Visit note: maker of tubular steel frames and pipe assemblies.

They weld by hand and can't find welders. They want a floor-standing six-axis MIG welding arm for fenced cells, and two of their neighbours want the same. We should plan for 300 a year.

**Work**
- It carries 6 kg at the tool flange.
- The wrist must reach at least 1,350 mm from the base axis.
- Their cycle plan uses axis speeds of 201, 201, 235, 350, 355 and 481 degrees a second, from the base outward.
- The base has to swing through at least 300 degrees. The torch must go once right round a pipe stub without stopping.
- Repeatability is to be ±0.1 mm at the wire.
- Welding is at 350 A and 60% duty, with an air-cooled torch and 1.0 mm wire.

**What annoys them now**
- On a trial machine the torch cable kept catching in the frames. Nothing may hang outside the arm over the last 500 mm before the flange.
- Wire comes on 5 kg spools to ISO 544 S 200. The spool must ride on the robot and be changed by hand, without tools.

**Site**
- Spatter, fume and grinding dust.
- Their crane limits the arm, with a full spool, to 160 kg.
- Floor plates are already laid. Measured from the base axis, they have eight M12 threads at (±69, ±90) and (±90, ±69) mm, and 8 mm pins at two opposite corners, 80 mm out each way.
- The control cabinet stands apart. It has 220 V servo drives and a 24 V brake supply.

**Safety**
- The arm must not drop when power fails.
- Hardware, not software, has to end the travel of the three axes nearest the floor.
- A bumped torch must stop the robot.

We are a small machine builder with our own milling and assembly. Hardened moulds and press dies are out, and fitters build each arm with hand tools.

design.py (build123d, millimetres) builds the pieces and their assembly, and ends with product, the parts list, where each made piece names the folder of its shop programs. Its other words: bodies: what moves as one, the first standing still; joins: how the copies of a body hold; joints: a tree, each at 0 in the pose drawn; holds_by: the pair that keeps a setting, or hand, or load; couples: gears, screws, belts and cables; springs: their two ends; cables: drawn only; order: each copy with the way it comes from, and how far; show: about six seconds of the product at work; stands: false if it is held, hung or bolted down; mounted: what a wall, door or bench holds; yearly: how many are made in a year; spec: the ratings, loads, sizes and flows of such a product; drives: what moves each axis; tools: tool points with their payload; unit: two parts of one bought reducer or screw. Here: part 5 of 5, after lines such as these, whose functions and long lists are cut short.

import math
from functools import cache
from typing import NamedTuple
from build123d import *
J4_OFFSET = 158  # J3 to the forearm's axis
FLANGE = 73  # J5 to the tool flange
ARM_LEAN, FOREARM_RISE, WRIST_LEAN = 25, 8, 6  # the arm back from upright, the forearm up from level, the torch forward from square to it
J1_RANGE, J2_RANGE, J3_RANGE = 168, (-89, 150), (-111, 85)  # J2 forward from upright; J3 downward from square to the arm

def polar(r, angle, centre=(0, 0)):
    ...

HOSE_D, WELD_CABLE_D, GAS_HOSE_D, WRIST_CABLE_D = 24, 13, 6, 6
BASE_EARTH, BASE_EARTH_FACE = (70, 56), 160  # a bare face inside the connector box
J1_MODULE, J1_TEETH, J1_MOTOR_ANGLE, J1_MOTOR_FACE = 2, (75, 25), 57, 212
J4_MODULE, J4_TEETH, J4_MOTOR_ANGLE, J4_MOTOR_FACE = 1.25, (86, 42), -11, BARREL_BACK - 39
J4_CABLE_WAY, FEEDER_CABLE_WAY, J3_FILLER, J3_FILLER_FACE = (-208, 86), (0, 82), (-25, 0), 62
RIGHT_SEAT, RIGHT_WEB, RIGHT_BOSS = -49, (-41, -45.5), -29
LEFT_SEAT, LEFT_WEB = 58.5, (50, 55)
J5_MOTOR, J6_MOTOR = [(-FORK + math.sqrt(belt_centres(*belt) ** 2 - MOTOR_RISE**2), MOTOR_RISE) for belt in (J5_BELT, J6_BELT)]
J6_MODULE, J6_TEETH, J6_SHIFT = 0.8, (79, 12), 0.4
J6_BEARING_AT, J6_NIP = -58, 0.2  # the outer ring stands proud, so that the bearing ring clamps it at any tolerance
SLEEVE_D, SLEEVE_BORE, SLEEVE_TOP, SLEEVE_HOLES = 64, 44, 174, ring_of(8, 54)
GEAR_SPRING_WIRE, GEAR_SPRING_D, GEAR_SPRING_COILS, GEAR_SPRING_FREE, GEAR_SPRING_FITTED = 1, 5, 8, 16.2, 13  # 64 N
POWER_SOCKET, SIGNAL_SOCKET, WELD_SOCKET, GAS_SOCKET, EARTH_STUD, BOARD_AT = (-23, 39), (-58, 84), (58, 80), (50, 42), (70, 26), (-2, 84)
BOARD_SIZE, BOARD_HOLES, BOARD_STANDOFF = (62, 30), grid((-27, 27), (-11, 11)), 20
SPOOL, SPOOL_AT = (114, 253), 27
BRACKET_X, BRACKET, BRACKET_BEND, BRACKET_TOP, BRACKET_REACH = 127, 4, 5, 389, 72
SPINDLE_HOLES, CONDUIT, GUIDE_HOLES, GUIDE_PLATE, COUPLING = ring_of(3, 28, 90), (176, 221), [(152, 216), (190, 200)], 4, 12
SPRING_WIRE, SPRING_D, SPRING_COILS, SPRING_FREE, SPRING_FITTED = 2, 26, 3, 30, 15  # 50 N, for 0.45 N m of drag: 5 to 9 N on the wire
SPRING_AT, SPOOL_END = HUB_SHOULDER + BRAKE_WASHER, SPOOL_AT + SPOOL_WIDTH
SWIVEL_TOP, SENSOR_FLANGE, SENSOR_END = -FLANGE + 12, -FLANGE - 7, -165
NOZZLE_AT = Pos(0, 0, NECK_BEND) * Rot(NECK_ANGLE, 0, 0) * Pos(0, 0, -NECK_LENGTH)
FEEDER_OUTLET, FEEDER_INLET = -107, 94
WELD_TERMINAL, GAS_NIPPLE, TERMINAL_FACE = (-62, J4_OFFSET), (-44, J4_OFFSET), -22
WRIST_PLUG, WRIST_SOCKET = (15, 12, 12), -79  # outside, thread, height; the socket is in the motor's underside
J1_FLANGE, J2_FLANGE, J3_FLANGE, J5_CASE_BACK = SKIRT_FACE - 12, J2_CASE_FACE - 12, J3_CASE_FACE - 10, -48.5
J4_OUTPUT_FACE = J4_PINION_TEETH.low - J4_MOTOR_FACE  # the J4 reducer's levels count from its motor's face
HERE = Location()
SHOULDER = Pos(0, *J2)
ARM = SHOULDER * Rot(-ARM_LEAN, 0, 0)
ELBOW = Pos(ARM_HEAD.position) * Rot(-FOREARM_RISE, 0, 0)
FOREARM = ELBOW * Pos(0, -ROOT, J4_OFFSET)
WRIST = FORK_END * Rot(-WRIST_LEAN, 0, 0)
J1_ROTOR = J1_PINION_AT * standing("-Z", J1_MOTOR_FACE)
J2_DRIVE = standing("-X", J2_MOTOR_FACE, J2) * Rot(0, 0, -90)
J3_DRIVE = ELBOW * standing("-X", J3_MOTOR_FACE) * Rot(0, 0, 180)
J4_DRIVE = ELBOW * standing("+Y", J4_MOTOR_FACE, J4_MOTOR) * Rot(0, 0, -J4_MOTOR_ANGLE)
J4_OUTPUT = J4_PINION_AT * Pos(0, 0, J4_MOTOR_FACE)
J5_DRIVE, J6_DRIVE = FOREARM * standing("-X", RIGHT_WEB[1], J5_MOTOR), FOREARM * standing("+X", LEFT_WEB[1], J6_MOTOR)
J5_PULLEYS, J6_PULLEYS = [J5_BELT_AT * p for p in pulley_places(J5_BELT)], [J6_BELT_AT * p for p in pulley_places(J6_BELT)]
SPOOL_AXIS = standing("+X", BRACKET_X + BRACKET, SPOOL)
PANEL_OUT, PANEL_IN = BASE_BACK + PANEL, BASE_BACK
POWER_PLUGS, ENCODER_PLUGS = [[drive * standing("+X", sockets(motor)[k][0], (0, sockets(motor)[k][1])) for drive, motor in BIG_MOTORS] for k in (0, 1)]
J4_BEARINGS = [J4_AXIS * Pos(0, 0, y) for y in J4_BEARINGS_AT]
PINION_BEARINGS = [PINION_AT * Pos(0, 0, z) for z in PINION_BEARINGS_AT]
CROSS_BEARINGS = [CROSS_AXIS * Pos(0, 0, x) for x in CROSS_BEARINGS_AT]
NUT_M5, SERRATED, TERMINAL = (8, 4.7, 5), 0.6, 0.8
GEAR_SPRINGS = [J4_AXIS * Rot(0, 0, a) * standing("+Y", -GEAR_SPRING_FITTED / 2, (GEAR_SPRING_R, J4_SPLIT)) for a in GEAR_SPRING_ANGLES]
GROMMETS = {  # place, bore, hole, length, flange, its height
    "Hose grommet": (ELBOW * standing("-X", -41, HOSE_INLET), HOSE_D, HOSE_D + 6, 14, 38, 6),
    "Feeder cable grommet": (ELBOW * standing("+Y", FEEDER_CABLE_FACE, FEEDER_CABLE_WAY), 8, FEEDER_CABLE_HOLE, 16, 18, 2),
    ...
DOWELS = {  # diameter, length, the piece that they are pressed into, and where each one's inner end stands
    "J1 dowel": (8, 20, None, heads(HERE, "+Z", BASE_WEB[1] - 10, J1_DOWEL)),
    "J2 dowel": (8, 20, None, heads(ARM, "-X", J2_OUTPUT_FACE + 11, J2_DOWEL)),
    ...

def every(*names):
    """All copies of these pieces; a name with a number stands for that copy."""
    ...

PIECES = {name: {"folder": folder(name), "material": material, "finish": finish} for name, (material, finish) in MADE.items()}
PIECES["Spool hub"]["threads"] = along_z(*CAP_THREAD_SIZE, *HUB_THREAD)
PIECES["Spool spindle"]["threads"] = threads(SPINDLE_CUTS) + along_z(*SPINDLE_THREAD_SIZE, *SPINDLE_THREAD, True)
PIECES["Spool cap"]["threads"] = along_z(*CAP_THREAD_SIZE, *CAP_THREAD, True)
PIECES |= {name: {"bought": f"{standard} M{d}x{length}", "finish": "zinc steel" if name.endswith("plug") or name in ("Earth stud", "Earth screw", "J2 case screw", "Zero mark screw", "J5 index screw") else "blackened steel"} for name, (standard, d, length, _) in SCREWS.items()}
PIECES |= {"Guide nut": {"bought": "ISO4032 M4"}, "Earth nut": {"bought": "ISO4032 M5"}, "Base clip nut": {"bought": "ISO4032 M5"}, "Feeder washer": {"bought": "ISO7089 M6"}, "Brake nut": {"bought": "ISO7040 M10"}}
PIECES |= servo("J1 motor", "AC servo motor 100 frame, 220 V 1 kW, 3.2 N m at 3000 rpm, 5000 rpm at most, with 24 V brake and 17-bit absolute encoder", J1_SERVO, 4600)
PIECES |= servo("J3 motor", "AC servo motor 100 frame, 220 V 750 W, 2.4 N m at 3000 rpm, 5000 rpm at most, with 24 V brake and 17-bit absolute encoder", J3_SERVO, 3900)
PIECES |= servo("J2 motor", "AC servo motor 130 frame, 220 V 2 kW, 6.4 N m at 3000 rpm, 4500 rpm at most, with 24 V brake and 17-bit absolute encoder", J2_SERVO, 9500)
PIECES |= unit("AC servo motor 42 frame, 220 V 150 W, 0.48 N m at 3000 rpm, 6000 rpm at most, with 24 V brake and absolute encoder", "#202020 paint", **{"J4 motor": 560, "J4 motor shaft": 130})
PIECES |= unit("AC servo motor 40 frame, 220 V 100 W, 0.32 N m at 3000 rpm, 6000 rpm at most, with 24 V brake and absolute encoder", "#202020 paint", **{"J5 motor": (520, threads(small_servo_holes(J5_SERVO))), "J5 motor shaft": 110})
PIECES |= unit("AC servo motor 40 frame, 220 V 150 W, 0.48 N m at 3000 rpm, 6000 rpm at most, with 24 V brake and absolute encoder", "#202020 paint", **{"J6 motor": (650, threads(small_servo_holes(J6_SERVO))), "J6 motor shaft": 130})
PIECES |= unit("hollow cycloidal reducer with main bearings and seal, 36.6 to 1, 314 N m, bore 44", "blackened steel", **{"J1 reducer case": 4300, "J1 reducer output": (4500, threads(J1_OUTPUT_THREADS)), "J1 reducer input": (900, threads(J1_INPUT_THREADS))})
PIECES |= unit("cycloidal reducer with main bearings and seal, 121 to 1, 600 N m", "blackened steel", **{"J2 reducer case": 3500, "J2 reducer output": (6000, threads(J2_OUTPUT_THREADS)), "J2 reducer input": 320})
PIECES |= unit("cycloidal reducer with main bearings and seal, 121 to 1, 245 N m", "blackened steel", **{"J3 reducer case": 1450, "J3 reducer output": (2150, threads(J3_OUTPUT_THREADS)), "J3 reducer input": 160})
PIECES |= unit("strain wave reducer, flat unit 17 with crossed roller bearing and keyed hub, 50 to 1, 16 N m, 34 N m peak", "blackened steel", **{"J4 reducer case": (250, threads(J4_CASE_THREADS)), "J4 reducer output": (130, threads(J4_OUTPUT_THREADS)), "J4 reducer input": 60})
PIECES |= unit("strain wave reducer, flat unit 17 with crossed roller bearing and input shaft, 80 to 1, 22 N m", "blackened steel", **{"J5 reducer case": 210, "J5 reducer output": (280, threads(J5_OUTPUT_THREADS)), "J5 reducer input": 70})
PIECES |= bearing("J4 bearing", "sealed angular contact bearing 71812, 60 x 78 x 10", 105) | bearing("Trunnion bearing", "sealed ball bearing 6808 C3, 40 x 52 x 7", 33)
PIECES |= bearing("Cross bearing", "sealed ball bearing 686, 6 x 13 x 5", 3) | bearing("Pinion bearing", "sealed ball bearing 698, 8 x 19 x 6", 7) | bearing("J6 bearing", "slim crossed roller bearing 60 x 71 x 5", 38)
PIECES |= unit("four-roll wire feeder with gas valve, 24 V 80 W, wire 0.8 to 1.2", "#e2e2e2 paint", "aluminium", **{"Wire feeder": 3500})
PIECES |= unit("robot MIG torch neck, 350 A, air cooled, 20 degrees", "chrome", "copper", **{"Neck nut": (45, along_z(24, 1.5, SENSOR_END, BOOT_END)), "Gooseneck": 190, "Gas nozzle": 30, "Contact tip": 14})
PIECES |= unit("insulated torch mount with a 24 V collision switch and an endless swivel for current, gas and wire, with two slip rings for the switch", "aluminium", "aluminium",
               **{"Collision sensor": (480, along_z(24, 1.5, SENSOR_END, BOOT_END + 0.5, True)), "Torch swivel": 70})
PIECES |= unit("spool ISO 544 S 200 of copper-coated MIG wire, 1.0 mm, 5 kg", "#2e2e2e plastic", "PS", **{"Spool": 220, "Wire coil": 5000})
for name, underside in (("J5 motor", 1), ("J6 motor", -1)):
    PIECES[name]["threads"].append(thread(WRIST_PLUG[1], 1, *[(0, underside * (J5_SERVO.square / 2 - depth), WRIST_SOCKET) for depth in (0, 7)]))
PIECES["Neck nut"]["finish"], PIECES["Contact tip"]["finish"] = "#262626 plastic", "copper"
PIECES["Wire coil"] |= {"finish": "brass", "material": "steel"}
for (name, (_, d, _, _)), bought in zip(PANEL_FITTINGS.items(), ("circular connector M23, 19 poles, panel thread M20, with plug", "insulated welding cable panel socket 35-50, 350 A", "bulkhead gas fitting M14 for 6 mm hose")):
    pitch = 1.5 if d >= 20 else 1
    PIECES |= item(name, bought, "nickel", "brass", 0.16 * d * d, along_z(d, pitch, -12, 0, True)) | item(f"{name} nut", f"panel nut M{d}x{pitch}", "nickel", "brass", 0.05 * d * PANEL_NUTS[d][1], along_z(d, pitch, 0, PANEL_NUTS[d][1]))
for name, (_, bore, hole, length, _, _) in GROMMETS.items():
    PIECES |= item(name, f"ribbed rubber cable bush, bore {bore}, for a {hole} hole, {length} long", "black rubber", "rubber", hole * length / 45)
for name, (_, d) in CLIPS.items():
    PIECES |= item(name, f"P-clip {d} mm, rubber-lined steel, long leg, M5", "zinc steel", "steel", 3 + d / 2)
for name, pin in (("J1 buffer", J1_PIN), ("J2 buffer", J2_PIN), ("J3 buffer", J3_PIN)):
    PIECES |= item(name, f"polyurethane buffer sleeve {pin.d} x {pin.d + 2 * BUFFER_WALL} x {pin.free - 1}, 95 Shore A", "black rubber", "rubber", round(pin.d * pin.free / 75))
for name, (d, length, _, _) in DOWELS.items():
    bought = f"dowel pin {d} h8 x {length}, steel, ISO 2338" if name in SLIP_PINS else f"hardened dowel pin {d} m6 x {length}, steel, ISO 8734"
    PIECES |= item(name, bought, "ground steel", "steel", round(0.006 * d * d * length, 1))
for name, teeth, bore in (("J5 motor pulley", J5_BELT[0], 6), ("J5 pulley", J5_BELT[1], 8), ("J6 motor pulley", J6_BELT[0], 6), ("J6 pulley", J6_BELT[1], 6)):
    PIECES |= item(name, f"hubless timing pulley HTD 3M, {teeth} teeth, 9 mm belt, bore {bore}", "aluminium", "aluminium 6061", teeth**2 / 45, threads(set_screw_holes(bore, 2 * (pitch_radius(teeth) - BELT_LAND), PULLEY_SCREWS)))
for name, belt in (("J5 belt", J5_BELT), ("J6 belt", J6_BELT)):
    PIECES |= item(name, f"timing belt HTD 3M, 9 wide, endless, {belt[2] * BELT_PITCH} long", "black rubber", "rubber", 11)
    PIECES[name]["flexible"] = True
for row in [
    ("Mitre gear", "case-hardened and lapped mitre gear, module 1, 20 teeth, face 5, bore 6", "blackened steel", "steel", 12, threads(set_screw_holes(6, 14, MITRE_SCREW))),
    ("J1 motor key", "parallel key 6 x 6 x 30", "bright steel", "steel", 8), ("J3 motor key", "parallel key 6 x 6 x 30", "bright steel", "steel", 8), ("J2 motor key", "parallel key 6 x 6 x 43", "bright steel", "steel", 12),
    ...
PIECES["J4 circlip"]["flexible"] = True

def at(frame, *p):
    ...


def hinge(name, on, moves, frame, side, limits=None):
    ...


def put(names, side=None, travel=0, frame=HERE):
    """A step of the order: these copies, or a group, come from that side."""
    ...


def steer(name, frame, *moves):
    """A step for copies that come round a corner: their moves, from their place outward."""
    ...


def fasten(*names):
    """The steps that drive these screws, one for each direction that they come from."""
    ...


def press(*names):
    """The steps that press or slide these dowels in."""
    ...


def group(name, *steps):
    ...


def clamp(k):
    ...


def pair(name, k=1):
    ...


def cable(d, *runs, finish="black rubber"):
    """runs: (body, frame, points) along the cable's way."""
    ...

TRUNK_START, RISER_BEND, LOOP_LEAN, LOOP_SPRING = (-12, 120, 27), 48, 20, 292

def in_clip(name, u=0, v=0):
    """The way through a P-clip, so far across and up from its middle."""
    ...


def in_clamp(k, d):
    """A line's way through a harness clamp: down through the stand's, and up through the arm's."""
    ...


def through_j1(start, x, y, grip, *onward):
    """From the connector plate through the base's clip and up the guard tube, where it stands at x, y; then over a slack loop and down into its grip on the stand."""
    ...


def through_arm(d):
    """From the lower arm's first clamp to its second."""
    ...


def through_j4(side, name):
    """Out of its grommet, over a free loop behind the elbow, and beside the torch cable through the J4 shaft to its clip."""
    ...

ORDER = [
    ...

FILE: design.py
    group("elbow", put("Elbow housing"), put("J3 reducer case, J3 reducer output, J3 reducer input", "-X", 60), *fasten("J3 case screw"), put("@J3 drive", "+X", 100), *fasten("J3 motor screw"),
          put("J3 stop pin", "-X", 40), put("J3 buffer, Hose grommet, Rating plate", "-X", 35), put("J4 cable grommet", "+X", 15), put("Feeder cable grommet, J5 cable grommet, J6 cable grommet", "+Y", 40, ELBOW), *fasten("Rating plate screw", "J3 filler plug", "J3 outlet plug"),
          put("J4 seal", "-Y", 15, ELBOW), put(pair("J4 bearing", 2), "+Y", 40, ELBOW), put("@J4 reducer", "+Y", 45, ELBOW), put("@J4 drive", "-Y", 125, ELBOW), *fasten("J4 motor screw"), *press("J3 dowel")),
    group("pinion shaft", put("J6 pinion shaft"), put(pair("Pinion bearing", 2), "+Z", 40, WRIST), put("Bearing spacer, Bearing sleeve", "+Z", 35, WRIST), put(pair("Pinion bearing"), "+Z", 20, WRIST),
          put("Mitre shim-1", "+Z", 15, WRIST), put("Mitre gear-1", "+Z", 15, WRIST), *fasten("Pinion mitre screw")),
    group("J6 wheel", put("J6 gear"), put("J6 clamp ring", "-Z", 10, WRIST), put(pair("J6 bearing"), "-Z", 10, WRIST)),
    group("bearing ring", put("Bearing ring"), put("J6 flange seal", "-Z", 10, WRIST), *press("J6 index pin")),
    group("flange", put("Tool flange"), *press("J6 gear pin")),
    group("J4 wheel", put("J4 gear"), put("J4 gear spring", "-Y", 20, ELBOW), put("J4 split gear", "-Y", 20, ELBOW), put("J4 circlip", "-Y", 15, ELBOW)),
    group("stand", put("Harness stand"), put("Stand clip", "+X", 10), put("Clip screw-1", "+X", 10), *[put(name, "-X", 20) for name in clamp(1)], *fasten("Stand clamp screw")),
    group("cross shaft", put("Cross shaft"), put("Mitre gear-2", "+X", 40), *fasten("Cross mitre screw"), put("Mitre shim-2", "+X", 30)),
    group("trunnion", put("Trunnion"), put(pair("Cross bearing", 2), "-X", 15)),
    group("wrist", put("Wrist body"), put(pair("Cross bearing"), "+X", 35), put("@pinion shaft", "+Z", 75, WRIST), *fasten("Sleeve screw"), put("J6 top seal", "-Z", 20, WRIST), put("@J6 wheel", "-Z", 20, WRIST),
          put("@bearing ring", "-Z", 20, WRIST), *fasten("Bearing ring screw"), put("@flange", "-Z", 20, WRIST), *fasten("Tool flange screw"), put("J5 index", "-Y", 10, WRIST), *fasten("J5 index screw", "J6 grease plug")),
    group("forearm", put("Forearm"), *press("J4 dowel"), put("J4 shaft", "+Y", 12, ELBOW), *fasten("J4 flange screw"), *press("J4 gear dowel"), put(pair("J4 bearing"), "+Y", 95, ELBOW),
          steer("J5 cable clip", FOREARM, (-20, 0, 0), (0, -60, 0), (0, 0, -60)), put("Clip screw-3", "-X", 110), steer("J6 cable clip", FOREARM, (20, 0, 0), (0, -80, 0), (0, 0, -60)), put("Clip screw-4", "+X", 110),
          put("@wrist", "-Z", 85, WRIST), put("@J5 reducer", "-X", 45), *fasten("J5 case screw"), steer("J5 output screw", WRIST, (21, 0, 0), (0, 0, 70)),
          put("@cross shaft", "+X", 50), put("@trunnion", "+X", 30), *fasten("Trunnion screw"), put("Gearbox cap", "+Z", 30, WRIST),
          put(pair("Trunnion bearing"), "+X", 30), put("J5 pulley", "-X", 20), put("J6 pulley", "+X", 20), *fasten("J5 pulley screw", "J6 pulley screw"),
          put("@J5 drive", "-X", 105), put("@J6 drive", "+X", 130), *fasten("J5 plate screw", "J6 plate screw"), put("J5 belt, J6 belt") | {"in_place": "wound"},
          steer("Wrist motor plug", FOREARM, (0, 0, -8), (0, -20, 0), (0, 0, -50)), put("Right cover", "-X", 25), put("Left cover", "+X", 25), *fasten("Right cover screw", "Left cover screw")),
    group("arm", put("Lower arm"), put("J2 stop", "+X", 15), *fasten("J2 stop screw"),
          *[steer(name, ARM, (0, 0, -45), (-70, 0, 0)) for name in clamp(2)], *[steer(name, ARM, (0, 0, 24), (0, -4, 48), (-60, 0, 0)) for name in clamp(3)], *fasten("Arm clamp screw")),
    group("guide", put("Conduit guide"), put("Conduit coupling", "+Z", 12), put("Conduit nut", "-Z", 8)),
    group("spool holder", put("Spool bracket"), put("Spool guard", "+X", 100), put("Spool spindle", "+X", 100), *fasten("Spindle screw"), put("@guide", "+Z", 10), *fasten("Guide screw"), put("Guide nut", "-Z", 6)),
    put("Base"), *press("J1 dowel"), put("J1 stop pin", "+Z", 50), put("J1 buffer", "+Z", 45),
    steer("Base clip", HERE, (0, -50, 0), (0, 0, -60)), *fasten("Base clip screw"), steer("Base clip nut", HERE, (0, 0, 8), (0, 90, 0)), put("Earth washer-2", "+Y", 20), put("Earth terminal-2", "+Y", 20), *fasten("Earth screw"),
    put("Zero mark", "+Z", 10), *fasten("Zero mark screw", "Drain plug"), put("@turret", "+Z", 40), *fasten("J1 output screw"), put("Guard tube", "-Z", 210), *fasten("Guard tube screw"),
    put("@panel", "+Y", 30), *fasten("Connector plate screw"), put("J1 stop", "-Y", 20), *fasten("J1 stop screw", "Filler plug", "Outlet plug"), put("J2 stop pin", "-X", 70), put("J2 buffer", "-X", 45),
    put("J1 cable guide", "+Z", 10), put("Deck clip", "+Z", 10), put("Clip screw-2", "+Z", 10), put("@stand", "+Z", 20), *fasten("Stand screw"),
    put("J2 reducer case, J2 reducer output, J2 reducer input", "-X", 40), *fasten("J2 case screw"), put("@J1 drive", "+Z", 60), *fasten("J1 motor screw"), put("@J2 drive", "+X", 130), *fasten("J2 motor screw"),
    *press("J2 dowel"), put("@arm", "-X", 50), *fasten("J2 output screw"), put("@elbow", "+X", 30), *fasten("J3 output screw"),
    put("@forearm", "-Y", 135, ELBOW), put("J4 shim", "+Y", 30, ELBOW), put("@J4 wheel", "+Y", 30, ELBOW), *fasten("J4 gear screw", "J4 mesh screw"),
    put("@gear cover", "+Y", 12, ELBOW), *fasten("Gear cover screw", "J4 grease plug"), put("J4 cable guide", "+Y", 26, ELBOW), put("Feeder bracket", "+Z", 10, ELBOW), *fasten("Feeder bracket screw"), put("Feeder insulator", "+Z", 10, ELBOW),
    put("Wire feeder", "+Z", 20, ELBOW), put("Insulating bush", "+Z", 16, ELBOW), put("Feeder washer", "+Z", 3, ELBOW), *fasten("Feeder screw"),
    put("@torch mount", "-Z", 10, WRIST), *fasten("Sensor screw"), put("Sensor boot", "-Z", 95, WRIST), put("Neck nut, Gooseneck, Gas nozzle, Contact tip", "-Z", 20, WRIST),
    *[put(f"{name}-{k + 1}", "+Z", 12, place) for name, places in (("Power plug", POWER_PLUGS), ("Encoder plug", ENCODER_PLUGS)) for k, place in enumerate(places)],
    put("Bracket spacer", "+X", 10), put("@spool holder", "+X", 20), *fasten("Spool bracket screw"), put("Brake pad", "+X", 90), put("@hub", "+X", 90),
    *[put(name, "+X", 40) for name in ("Brake washer", "Brake spring", "Brake nut washer", "Brake nut")], put("Spool, Wire coil", "+X", 90), put("Spool cap", "+X", 20),
]

product = {
    "name": "Six-axis hollow-wrist MIG welding robot",
    "yearly": 300,
    "pieces": PIECES,
    "stands": False,
    "mounted": ["Base-1"],
    "bodies": {
        "base": every("Base"),
        "turret": every("Turret", "J1 reducer case", "J1 case screw", "J1 seal", "J1 motor stator-1", "J1 motor brake-1", "J1 motor encoder-1", "J1 motor screw", "J2 motor stator", "J2 motor brake", "J2 motor encoder", "J2 motor screw",
                        "Power plug-1", "Power plug-2", "Encoder plug-1", "Encoder plug-2", "J2 reducer case", "J2 case screw", "J1 stop", "J1 stop screw", "Filler plug", "Outlet plug", "J2 stop pin", "J2 buffer",
                        "Harness stand", "Stand screw", *clamp(1), "Stand clamp screw", "Stand clip", "Deck clip", "Clip screw-1", "Clip screw-2",
                        "Bracket spacer", "Spool bracket", "Spool bracket screw", "Conduit guide", "Conduit coupling", "Conduit nut", "Guide screw", "Guide nut", "Spool guard", "Spool spindle", "Spindle screw",
                        "Brake pad", "Brake washer", "Brake spring", "Brake nut washer", "Brake nut"),
        "J1 centre gear": every("J1 reducer input", "J1 centre gear", "Centre gear screw"),
        "J1 rotor": every("J1 motor rotor-1", "J1 motor key-1", "J1 pinion", "J1 pinion set screw"),
        "J2 rotor": every("J2 motor rotor", "J2 motor key", "J2 reducer input"),
        "spool": every("Spool hub", "Drive pin", "Spool", "Wire coil", "Spool cap"),
        "lower arm": every("Lower arm", "J2 reducer output", "J2 output screw", "J2 dowel", "J2 stop", "J2 stop screw", "J3 reducer output", "J3 output screw", "J3 dowel", *clamp(2), *clamp(3), "Arm clamp screw"),
        "elbow": every("Elbow housing", "J3 reducer case", "J3 case screw", "J3 motor stator-1", "J3 motor brake-1", "J3 motor encoder-1", "J3 motor screw", "Power plug-3", "Encoder plug-3", "J3 stop pin", "J3 buffer", "J3 filler plug", "J3 outlet plug", *GROMMETS, "Rating plate", "Rating plate screw",
                       "J4 seal", "J4 bearing outer ring-1", "J4 bearing outer ring-2", "J4 motor", "J4 motor screw", "J4 reducer case", "J4 mesh screw", "J4 gear cover", "Gear cover screw", "J4 rear seal", "J4 grease plug",
                       "Feeder bracket", "Feeder bracket screw", "Feeder insulator", "Wire feeder", "Insulating bush", "Feeder washer", "Feeder screw"),
        "J3 rotor": every("J3 motor rotor-1", "J3 motor key-1", "J3 reducer input"),
        "J4 pinion": every("J4 reducer output", "J4 pinion", "J4 pinion dowel", "J4 pinion screw"),
        "J4 rotor": every("J4 motor shaft", "J4 motor key", "J4 reducer input"),
        "forearm": every("Forearm", "J4 shaft", "J4 flange screw", "J4 bearing inner ring-1", "J4 bearing inner ring-2", "J4 dowel", "J4 shim", "J4 gear", "J4 gear dowel", "J4 gear screw", "Left cover", "Right cover", "Left cover screw", "Right cover screw",
                         "J4 split gear", "J4 gear spring", "J4 circlip", "J4 cable guide", "J5 cable clip", "J6 cable clip", "Clip screw-3", "Clip screw-4",
                         "Motor plate", "J5 motor", "J6 motor", "Wrist motor plug", "J5 motor screw", "J6 motor screw", "J5 plate screw", "J6 plate screw", "J5 belt", "J6 belt", "J5 reducer case", "J5 case screw", "Trunnion bearing outer ring"),
        "J5 rotor": every("J5 motor shaft", "J5 motor pulley", "J5 motor pulley screw"),
        "J5 input": every("J5 reducer input", "J5 pulley", "J5 pulley screw"),
        "J6 rotor": every("J6 motor shaft", "J6 motor pulley", "J6 motor pulley screw"),
        "wrist": every("Wrist body", "J5 reducer output", "J5 output screw", "J5 dowel", "J5 index", "J5 index screw", "Trunnion", "Trunnion screw", "Trunnion bearing inner ring", "Cross bearing outer ring-1", "Cross bearing outer ring-2",
                       "Pinion bearing outer ring-1", "Pinion bearing outer ring-2", "Bearing sleeve", "Sleeve screw", "Gearbox cap", "J6 grease plug", "J6 bearing outer ring", "Bearing ring", "Bearing ring screw", "J6 index pin",
                       "J6 top seal", "J6 flange seal", "Torch swivel"),  # the torch cable keeps the swivel from turning
        "cross shaft": every("Cross shaft", "Cross bearing inner ring-1", "Cross bearing inner ring-2", "Mitre gear-2", "Mitre shim-2", "Cross mitre screw", "J6 pulley", "J6 pulley screw"),
        "J6 pinion": every("J6 pinion shaft", "Pinion bearing inner ring-1", "Pinion bearing inner ring-2", "Bearing spacer", "Mitre gear-1", "Mitre shim-1", "Pinion mitre screw"),
        "torch": every("Tool flange", "J6 gear", "J6 gear pin", "J6 bearing inner ring", "J6 clamp ring", "Tool flange screw",
                       "Collision sensor", "Tool dowel", "Sensor screw", "Sensor boot", "Neck nut", "Gooseneck", "Gas nozzle", "Contact tip"),
    },
    "joins": [
        ["J1 seal-1", "Turret-1", "press"], ["J4 seal-1", "Elbow housing-1", "press"], *[[copy, "Elbow housing-1", "press"] for copy in every(*GROMMETS)], ["Gearbox cap-1", "Wrist body-1", "press"], ["J6 flange seal-1", "Bearing ring-1", "press"],
        ["J4 bearing inner ring-1", "J4 shaft-1", "press"], ["J4 bearing outer ring-2", "Elbow housing-1", "press"], ["J4 rear seal-1", "J4 gear cover-1", "press"],  # each J4 bearing is pressed by one ring, and its other ring slides
        ["Cross bearing outer ring-1", "Wrist body-1", "press"], ["Cross bearing outer ring-2", "Trunnion-1", "press"], ["Trunnion bearing outer ring-1", "Forearm-1", "press"],
        *[[copy, f"{row[2]}-1", "press"] for name, row in DOWELS.items() if row[2] for copy in every(name)], ["J1 cable guide-1", "Guard tube-1", "press"], ["J4 cable guide-1", "J4 gear-1", "press"],
        *[[pin, f"{link}-1", "press"] for axis, link in (("J1", "Base"), ("J2", "Turret"), ("J3", "Elbow housing")) for pin in every(f"{axis} stop pin")],
        *[[sleeve, pin, "press"] for sleeve, pin in zip(every("J1 buffer", "J2 buffer", "J3 buffer"), every("J1 stop pin", "J2 stop pin", "J3 stop pin"))],
        ["Sensor boot-1", "Collision sensor-1", "press"],  # the boot is stretched on
    ],
    # The ranges are the controller's. One to three degrees past each end, the turret's lug meets the J1 buffer, the J2 stop a buffer in the turret's chin or heel,
    # and a J3 buffer the arm's ear. The wrist axes have the controller's limits only.
    # It works in a fenced cell, which keeps hands from its pinch points.
    "joints": [
        hinge("J1", "base", "turret", Pos(0, 0, J1_FLANGE), "+Z", [-J1_RANGE, J1_RANGE]),
        hinge("J2", "turret", "lower arm", SHOULDER * Pos(J2_FLANGE, 0, 0), "+X", [ARM_LEAN + end for end in J2_RANGE]),
        hinge("J3", "lower arm", "elbow", ELBOW * Pos(J3_FLANGE, 0, 0), "+X", [FOREARM_RISE - ARM_LEAN + end for end in J3_RANGE]),
        hinge("J4", "elbow", "forearm", J4_BEARINGS[0], "+Z", [-167, 167]),
        hinge("J5", "forearm", "wrist", WRIST, "+X", [WRIST_LEAN - 225, WRIST_LEAN + 45]),
        hinge("J6", "wrist", "torch", WRIST * Pos(0, 0, J6_BEARING_AT), "+Z", [-360, 360]),
        hinge("J1 centre gear", "turret", "J1 centre gear", Pos(0, 0, SLEEVE_TOP), "+Z"), hinge("J1 rotor", "turret", "J1 rotor", J1_ROTOR, "-Z"),
        hinge("J2 rotor", "turret", "J2 rotor", J2_DRIVE, "-Z"), hinge("J3 rotor", "elbow", "J3 rotor", J3_DRIVE, "-Z"),
        hinge("J4 pinion", "elbow", "J4 pinion", J4_OUTPUT * Pos(0, 0, J4_OUTPUT_FACE), "+Z"), hinge("J4 rotor", "elbow", "J4 rotor", J4_DRIVE, "+Z"),
        hinge("J5 input", "forearm", "J5 input", J5_PULLEYS[1], "-Z"), hinge("J5 rotor", "forearm", "J5 rotor", J5_DRIVE, "-Z"),
        hinge("J6 pinion", "wrist", "J6 pinion", PINION_BEARINGS[0], "+Z"), hinge("cross shaft", "wrist", "cross shaft", CROSS_BEARINGS[1], "+Z"), hinge("J6 rotor", "forearm", "J6 rotor", J6_DRIVE, "+Z"),
        hinge("spool", "turret", "spool", SPOOL_AXIS * Pos(0, 0, SPOOL_AT), "+Z") | {"holds_by": ["Brake pad-1", "Spool hub-1"]},
    ],
    "couples": [
        {"follows": "J1 centre gear", "drive": "J1", "ratio": 36.6, "between": ["J1 reducer input-1", "J1 reducer case-1"], "unit": True},
        {"follows": "J1 rotor", "drive": "J1 centre gear", "ratio": -J1_TEETH[0] / J1_TEETH[1], "between": ["J1 pinion-1", "J1 centre gear-1"]},
        {"follows": "J2 rotor", "drive": "J2", "ratio": 121, "between": ["J2 reducer input-1", "J2 reducer output-1"], "unit": True},
        {"follows": "J3 rotor", "drive": "J3", "ratio": -121, "between": ["J3 reducer input-1", "J3 reducer case-1"], "unit": True},
        {"follows": "J4 pinion", "drive": "J4", "ratio": -J4_TEETH[0] / J4_TEETH[1], "between": ["J4 pinion-1", "J4 gear-1"]},
        {"follows": "J4 rotor", "drive": "J4 pinion", "ratio": -50, "between": ["J4 reducer input-1", "J4 reducer output-1"], "unit": True},
        {"follows": "J5 input", "drive": "J5", "ratio": -80, "between": ["J5 reducer input-1", "J5 reducer output-1"], "unit": True},
        {"follows": "J5 rotor", "drive": "J5 input", "between": ["J5 motor pulley-1", "J5 pulley-1"], "belt": "J5 belt-1"},
        {"follows": "J6 pinion", "drive": "J6", "ratio": -J6_TEETH[0] / J6_TEETH[1], "between": ["J6 pinion shaft-1", "J6 gear-1"]},
        {"follows": "cross shaft", "drive": "J6 pinion", "ratio": 1, "between": ["Mitre gear-2", "Mitre gear-1"]},
        {"follows": "J6 rotor", "drive": "cross shaft", "between": ["J6 motor pulley-1", "J6 pulley-1"], "belt": "J6 belt-1"},
    ],
    "drives": [  # motor torque x ratio x 0.8 (0.7 through the strain wave), or what the gearing bears if that is less (the reducers of J2 and J4, J6's mitre gears, all peaks)
        {"joint": "J1", "by": ["J1 motor stator-1", "J1 motor rotor-1"], "rated": 280, "peak": 660, "speed": 201, "brake": True},
        {"joint": "J2", "by": ["J2 motor stator-1", "J2 motor rotor-1"], "rated": 600, "peak": 1030, "speed": 201, "brake": True},
        {"joint": "J3", "by": ["J3 motor stator-1", "J3 motor rotor-1"], "rated": 230, "peak": 610, "speed": 235, "brake": True},
        {"joint": "J4", "by": ["J4 motor-1", "J4 motor shaft-1"], "rated": 31, "peak": 62, "speed": 350, "brake": True},
        {"joint": "J5", "by": ["J5 motor-1", "J5 motor shaft-1"], "rated": 21, "peak": 43, "speed": 355, "brake": True},
        {"joint": "J6", "by": ["J6 motor-1", "J6 motor shaft-1"], "rated": 7, "peak": 14, "speed": 481, "brake": True, "with": "J5"},
    ],
    "springs": [{"copy": "Brake spring-1", "from": ["turret", at(SPOOL_AXIS, 0, 0, SPRING_AT)], "to": ["turret", at(SPOOL_AXIS, 0, 0, SPRING_AT + SPRING_FITTED)]},
                *[{"copy": copy, "from": ["forearm", at(place)], "to": ["forearm", at(place, 0, 0, GEAR_SPRING_FITTED)]} for copy, place in zip(every("J4 gear spring"), GEAR_SPRINGS)]],
    "tools": [{"on": "Tool flange-1", "at": at(WRIST, 0, 0, -FLANGE), "payload_kg": 6}],

    # Rails, all from the cabinet (3 x 380 V, 3 kVA), whose two-channel stop circuit cuts the drives and drops the brakes:
    #   six servo drives, 220 V on a 310 V bus: J2, 28 A peak, on the power connector's 40 A poles; J1 and J3, 15 A peak, and J4 to J6, 4 A, on its 16 A poles;
    #   24 V 3 A for the six brakes, 24 V 4 A for the feed motor and the gas valve: the power connector's 10 A poles;
    #   5 V 1 A and a serial pair for each encoder: signal socket, through the battery board, which adds 3.6 V;
    #   24 V 20 mA of the stop circuit, out and back through the collision switch: two poles of the signal socket, a pair in the trunk to the feeder,
    #   the two control cores inside the torch cable, and across J6 the slip rings of the torch mount's swivel;
    #   welding current, 350 A at 32 V and 60% duty (270 A rms), on 50 mm2: welding socket. Its cable and the gas hose run beside the harness hose, in the same clamps.
    # J1 and J2 have a power cable (motor and brake) and an encoder cable each. The arm trunk is the loose bundle of J3's two (7, 5), those of J4 to J6 (6 each),
    # the feeder's (5) and the collision switch's (3), which fill 54% of the hose's 20 bore.
    # Each power cable has an earth core to its motor's frame. The base is earthed on a bare face, the connector plate by its stud. The cabinet fuses each rail; the board fuses the battery.
    # All lines through J1 and J4 are robot cable for 360 degrees of twist a metre, greased, and free for 0.47 m or more between their clamps.
    "cables": [
        cable(12, ("base", HERE, (-23, 162, 36), (-21, 142, 33), TRUNK_START)),  # motors and brakes of J3 to J6, and the feeder, from the power connector into the trunk
        cable(17, *through_j1([TRUNK_START], -4, -7, in_clamp(0, HOSE_D))),  # arm trunk
        cable(WELD_CABLE_D, *through_j1([(56, 160, 78), (22, 145, 59), (4, 135, 54)], -4, 9, in_clamp(0, WELD_CABLE_D), (-45, 93, 241), (-95, 71, 205), (-140, 40, 229), (-176, 6, 246)),
              ("lower arm", ARM, (-167, 23, 25), (-143, 9, 69)), through_arm(WELD_CABLE_D), ("lower arm", ARM, (-113, 16, 573), (-128, 12, 610)),
              ("elbow", ELBOW, (-152, 12, 45), (-146, -12, 110), (-100, -54, 152), (-60, *WELD_TERMINAL), (TERMINAL_FACE, *WELD_TERMINAL))),  # welding current
        cable(GAS_HOSE_D, *through_j1([(50, 162, 42), (32, 145, 37), (-2, 143, 35), (-17, 121, 44)], -13.5, 3, in_clamp(0, GAS_HOSE_D), (-44, 81, 232), (-88, 57, 226), (-138, 24, 230), (-171, -12, 256)),
              ("lower arm", ARM, (-160, 35, 29), (-143, 21, 75)), through_arm(GAS_HOSE_D), ("lower arm", ARM, (-115, 27, 570), (-125, 23, 612)),
              ("elbow", ELBOW, (-146, 22, 46), (-139, -1, 110), (-96, -38, 150), (-60, *GAS_NIPPLE), (TERMINAL_FACE, *GAS_NIPPLE))),  # shielding gas
        cable(8, *through_j1([(4, 162, 30), (3, 130, 25)], 9.5, -8, in_clip("Stand clip", 4), (-11, 139, 239), (21, 147, 226), (45, 150, 244), (54, 150, 279))),  # J1 power
        cable(5, *through_j1([(-9, 150, 84), (-3, 141, 73), (15, 132, 60), (15, 120, 40)], 14, -0.5, in_clip("Stand clip", 0, 5.3), (-5, 126, 246), (1, 145, 239), (8, 158, 264), (10, 148, 300), (24, 137, 327), (44, 134, 333))),  # J1 encoder
        cable(8, *through_j1([(-6, 162, 44), (10, 130, 40)], 9, 7.5, in_clip("Stand clip", -4), (-13, 110, 238), (-13, 85, 227), (-12, 55, 224), (3, 35, 223), (26, 21, 212), *in_clip("Deck clip", 0, -2.5)[::-1],
                             (76, 13, 224), (82, 12, 255), (66, 4, 340), (50, -16, 396), (46, -48, 410), (46, -74, 410))),  # J2 power
        cable(5, *through_j1([(7, 150, 84), (12, 144, 76), (16, 127, 62), (-1, 117, 40)], 4, 1.5, in_clip("Stand clip", 0, -5.3), (-19, 113, 241), (-19, 87, 232), (-14, 55, 231), (2, 31, 230), (20, 17, 224), *in_clip("Deck clip", 0, 4)[::-1],
                             (72, 11, 230), (76, 3, 262), (92, -8, 315), (118, -28, 356), (125, -57, 365), (125, -77, 365))),  # J2 encoder
        cable(5, ("base", HERE, (-58, 165, 84), (-55, 147, 84), (-42, 136, 84), (-28, 141, 84), (-24, 150, 84))),  # encoder lines to the battery board
        cable(6, ("base", HERE, (-18, 150, 94), (-20, 137, 84), (-25, 135, 55), TRUNK_START)),  # encoder lines of J3 to J6, from the board into the trunk
        cable(3, ("base", HERE, (-58, 165, 82), (-56, 148, 72), (-40, 138, 46), TRUNK_START)),  # collision switch, from the signal socket into the trunk
        cable(2.4, ("base", HERE, (16, 165, 50), (20, 154, 53), (36, 154, 56), (46, 161, 56), (BASE_EARTH[0] - 16, BASE_EARTH_FACE + SERRATED + 2, BASE_EARTH[1])), finish="green-yellow plastic"),  # earth of the base
        cable(2.4, ("base", HERE, (16, 165, 27), (20, 154, 26), (32, 154, 26), (44, 165, 26), (EARTH_STUD[0] - 16, PANEL_IN - SERRATED - 6.7, EARTH_STUD[1])), finish="green-yellow plastic"),  # earth of the plate
        *[cable(1.5, ("base", HERE, (BOARD_AT[0] + x, PANEL_IN - 12, 69), (BOARD_AT[0] + x, PANEL_IN - 15, 63), (BOARD_AT[0] + x, PANEL_IN - 25, 63), (BOARD_AT[0] + x, PANEL_IN - 28, 68), (BOARD_AT[0] + x, PANEL_IN - BOARD_STANDOFF - 1.6, 73)), finish=colour) for x, colour in ((-5, "red plastic"), (-3, "black plastic"))],  # battery leads
        cable(HOSE_D, ("turret", HERE, *in_clamp(0, HOSE_D), (-68, 109, 212), (-104, 85, 195), (-146, 48, 206), (-176, 6, 224)),
              ("lower arm", ARM, (-178, 18, -10), (-160, -8, 30), (-145, -19, 80)), through_arm(HOSE_D), ("lower arm", ARM, (-117, -13, 570), (-135, -6, 611)),
              ("elbow", ELBOW, (-158, -22, 49), (-162, -54, 72), (-152, -96, 78), (-120, -143, 78), (-62, -153, 76), (-24, -153, 76))),  # the harness hose
        cable(7, ("elbow", ELBOW, (-24, -153, 76), (-4, -140, 62), (5, -104, 42), (5, -62, 37), (23, -45, 42), (52, -54, 34), (56, -66, 13))),  # J3 power
        cable(5, ("elbow", ELBOW, (-24, -153, 74), (-1, -142, 54), (9, -101, 30), (2, -55, 36), (15, -44, 48), (58, -43, 44), (88, -48, 36), (97, -51, 10))),  # J3 encoder
        cable(8, ("elbow", ELBOW, (-26, -158, 75), (-16, -156, 77), (-1, -140, 81), (0, -130, 82), (0, -112, 82), (0, -80, 90), (0, -44, 108), (-2, -22, 130))),  # feed motor, gas valve and collision switch, to the feeder
        cable(6, ("elbow", ELBOW, (-24, -155, 74), (-21, -173, 86), (-5, -208, 86), (20, *J4_CABLE_WAY), (42, *J4_CABLE_WAY), (60, -208, 86), (77, -237, 105), (74, -241, 116))),  # J4 motor
        cable(WRIST_CABLE_D, ("elbow", ELBOW, (-24, -157, 80), (-9, -176, 82), (17, -168, 83)), *through_j4(1, "J5 cable clip"), ("forearm", FOREARM, (38, -285, -9), (RIGHT_WEB[1] - WRIST_SOCKET, J5_MOTOR[0] + 7, -8))),  # J5 motor
        cable(WRIST_CABLE_D, ("elbow", ELBOW, (-24, -156, 70), *[(*polar(19.5, 90 - 45 * k, (2, -175)), 66 + 3 * k) for k in range(7)]), *through_j4(-1, "J6 cable clip"),
              ("forearm", FOREARM, (-33, -239, -9), (LEFT_WEB[1] + WRIST_SOCKET - 3, J6_MOTOR[0] + 6, -8))),  # J6 motor
        cable(18, ("elbow", ELBOW, (0, FEEDER_OUTLET, J4_OFFSET), (0, -160, J4_OFFSET)), ("forearm", FOREARM, (0, 0, 0), (0, -130, -4), (0, -250, -12), (0, -335, -11), (0, -425, 24)),
              ("wrist", WRIST, (0, 20, 9), (0, 0, SWIVEL_TOP + 6), (0, 0, SWIVEL_TOP))),  # torch cable, with the collision switch's cores; it is free between the beams
        cable(10, ("turret", HERE, (*CONDUIT, BRACKET_TOP + 16), (176, 227, 434), (178, 247, 482), (167, 327, 566)),
              ("elbow", ELBOW, (44, 513, -153), (13, 592, -71), (-35, 608, 31), (-84, 550, 112), (-97, 410, 162), (-50, 279, 162), (0, 140, 159), (0, FEEDER_INLET, J4_OFFSET))),  # wire conduit, 1.4 m, free between its ends, which come 1.14 m apart at most
        cable(1, ("turret", HERE, (CONDUIT[0], SPOOL[0] + 104, SPOOL[1] + 10), (*CONDUIT, BRACKET_TOP - 5)), finish="copper"),  # welding wire
    ],
    "order": ORDER,
    "show": [
        {"move": {"J1": -35, "J2": 50, "J3": -15, "J4": 25, "J5": -30, "J6": -180}, "seconds": 1.4},
        {"move": {"J1": 15, "J2": 46, "J3": -8, "J4": -20, "J5": -28, "J6": -130, "spool": 40}, "seconds": 2, "steady": True},
        {"move": {"J1": 22, "J2": 52, "J3": -18, "J4": 30, "J5": -45, "J6": 190, "spool": 70}, "seconds": 1.6},
        {"move": {"J1": 0, "J2": 0, "J3": 0, "J4": 0, "J5": 0, "J6": 0}, "seconds": 1.2},
    ],
    "spec": {
        "flows": [{"of": "argon", "bar": 0.2, "in": at(WRIST, 0, 0, -FLANGE + 8), "out": at(WRIST * NOZZLE_AT, 4.5, 0, 3), "bore": 2}],
        "grams": 145000,
    },
}
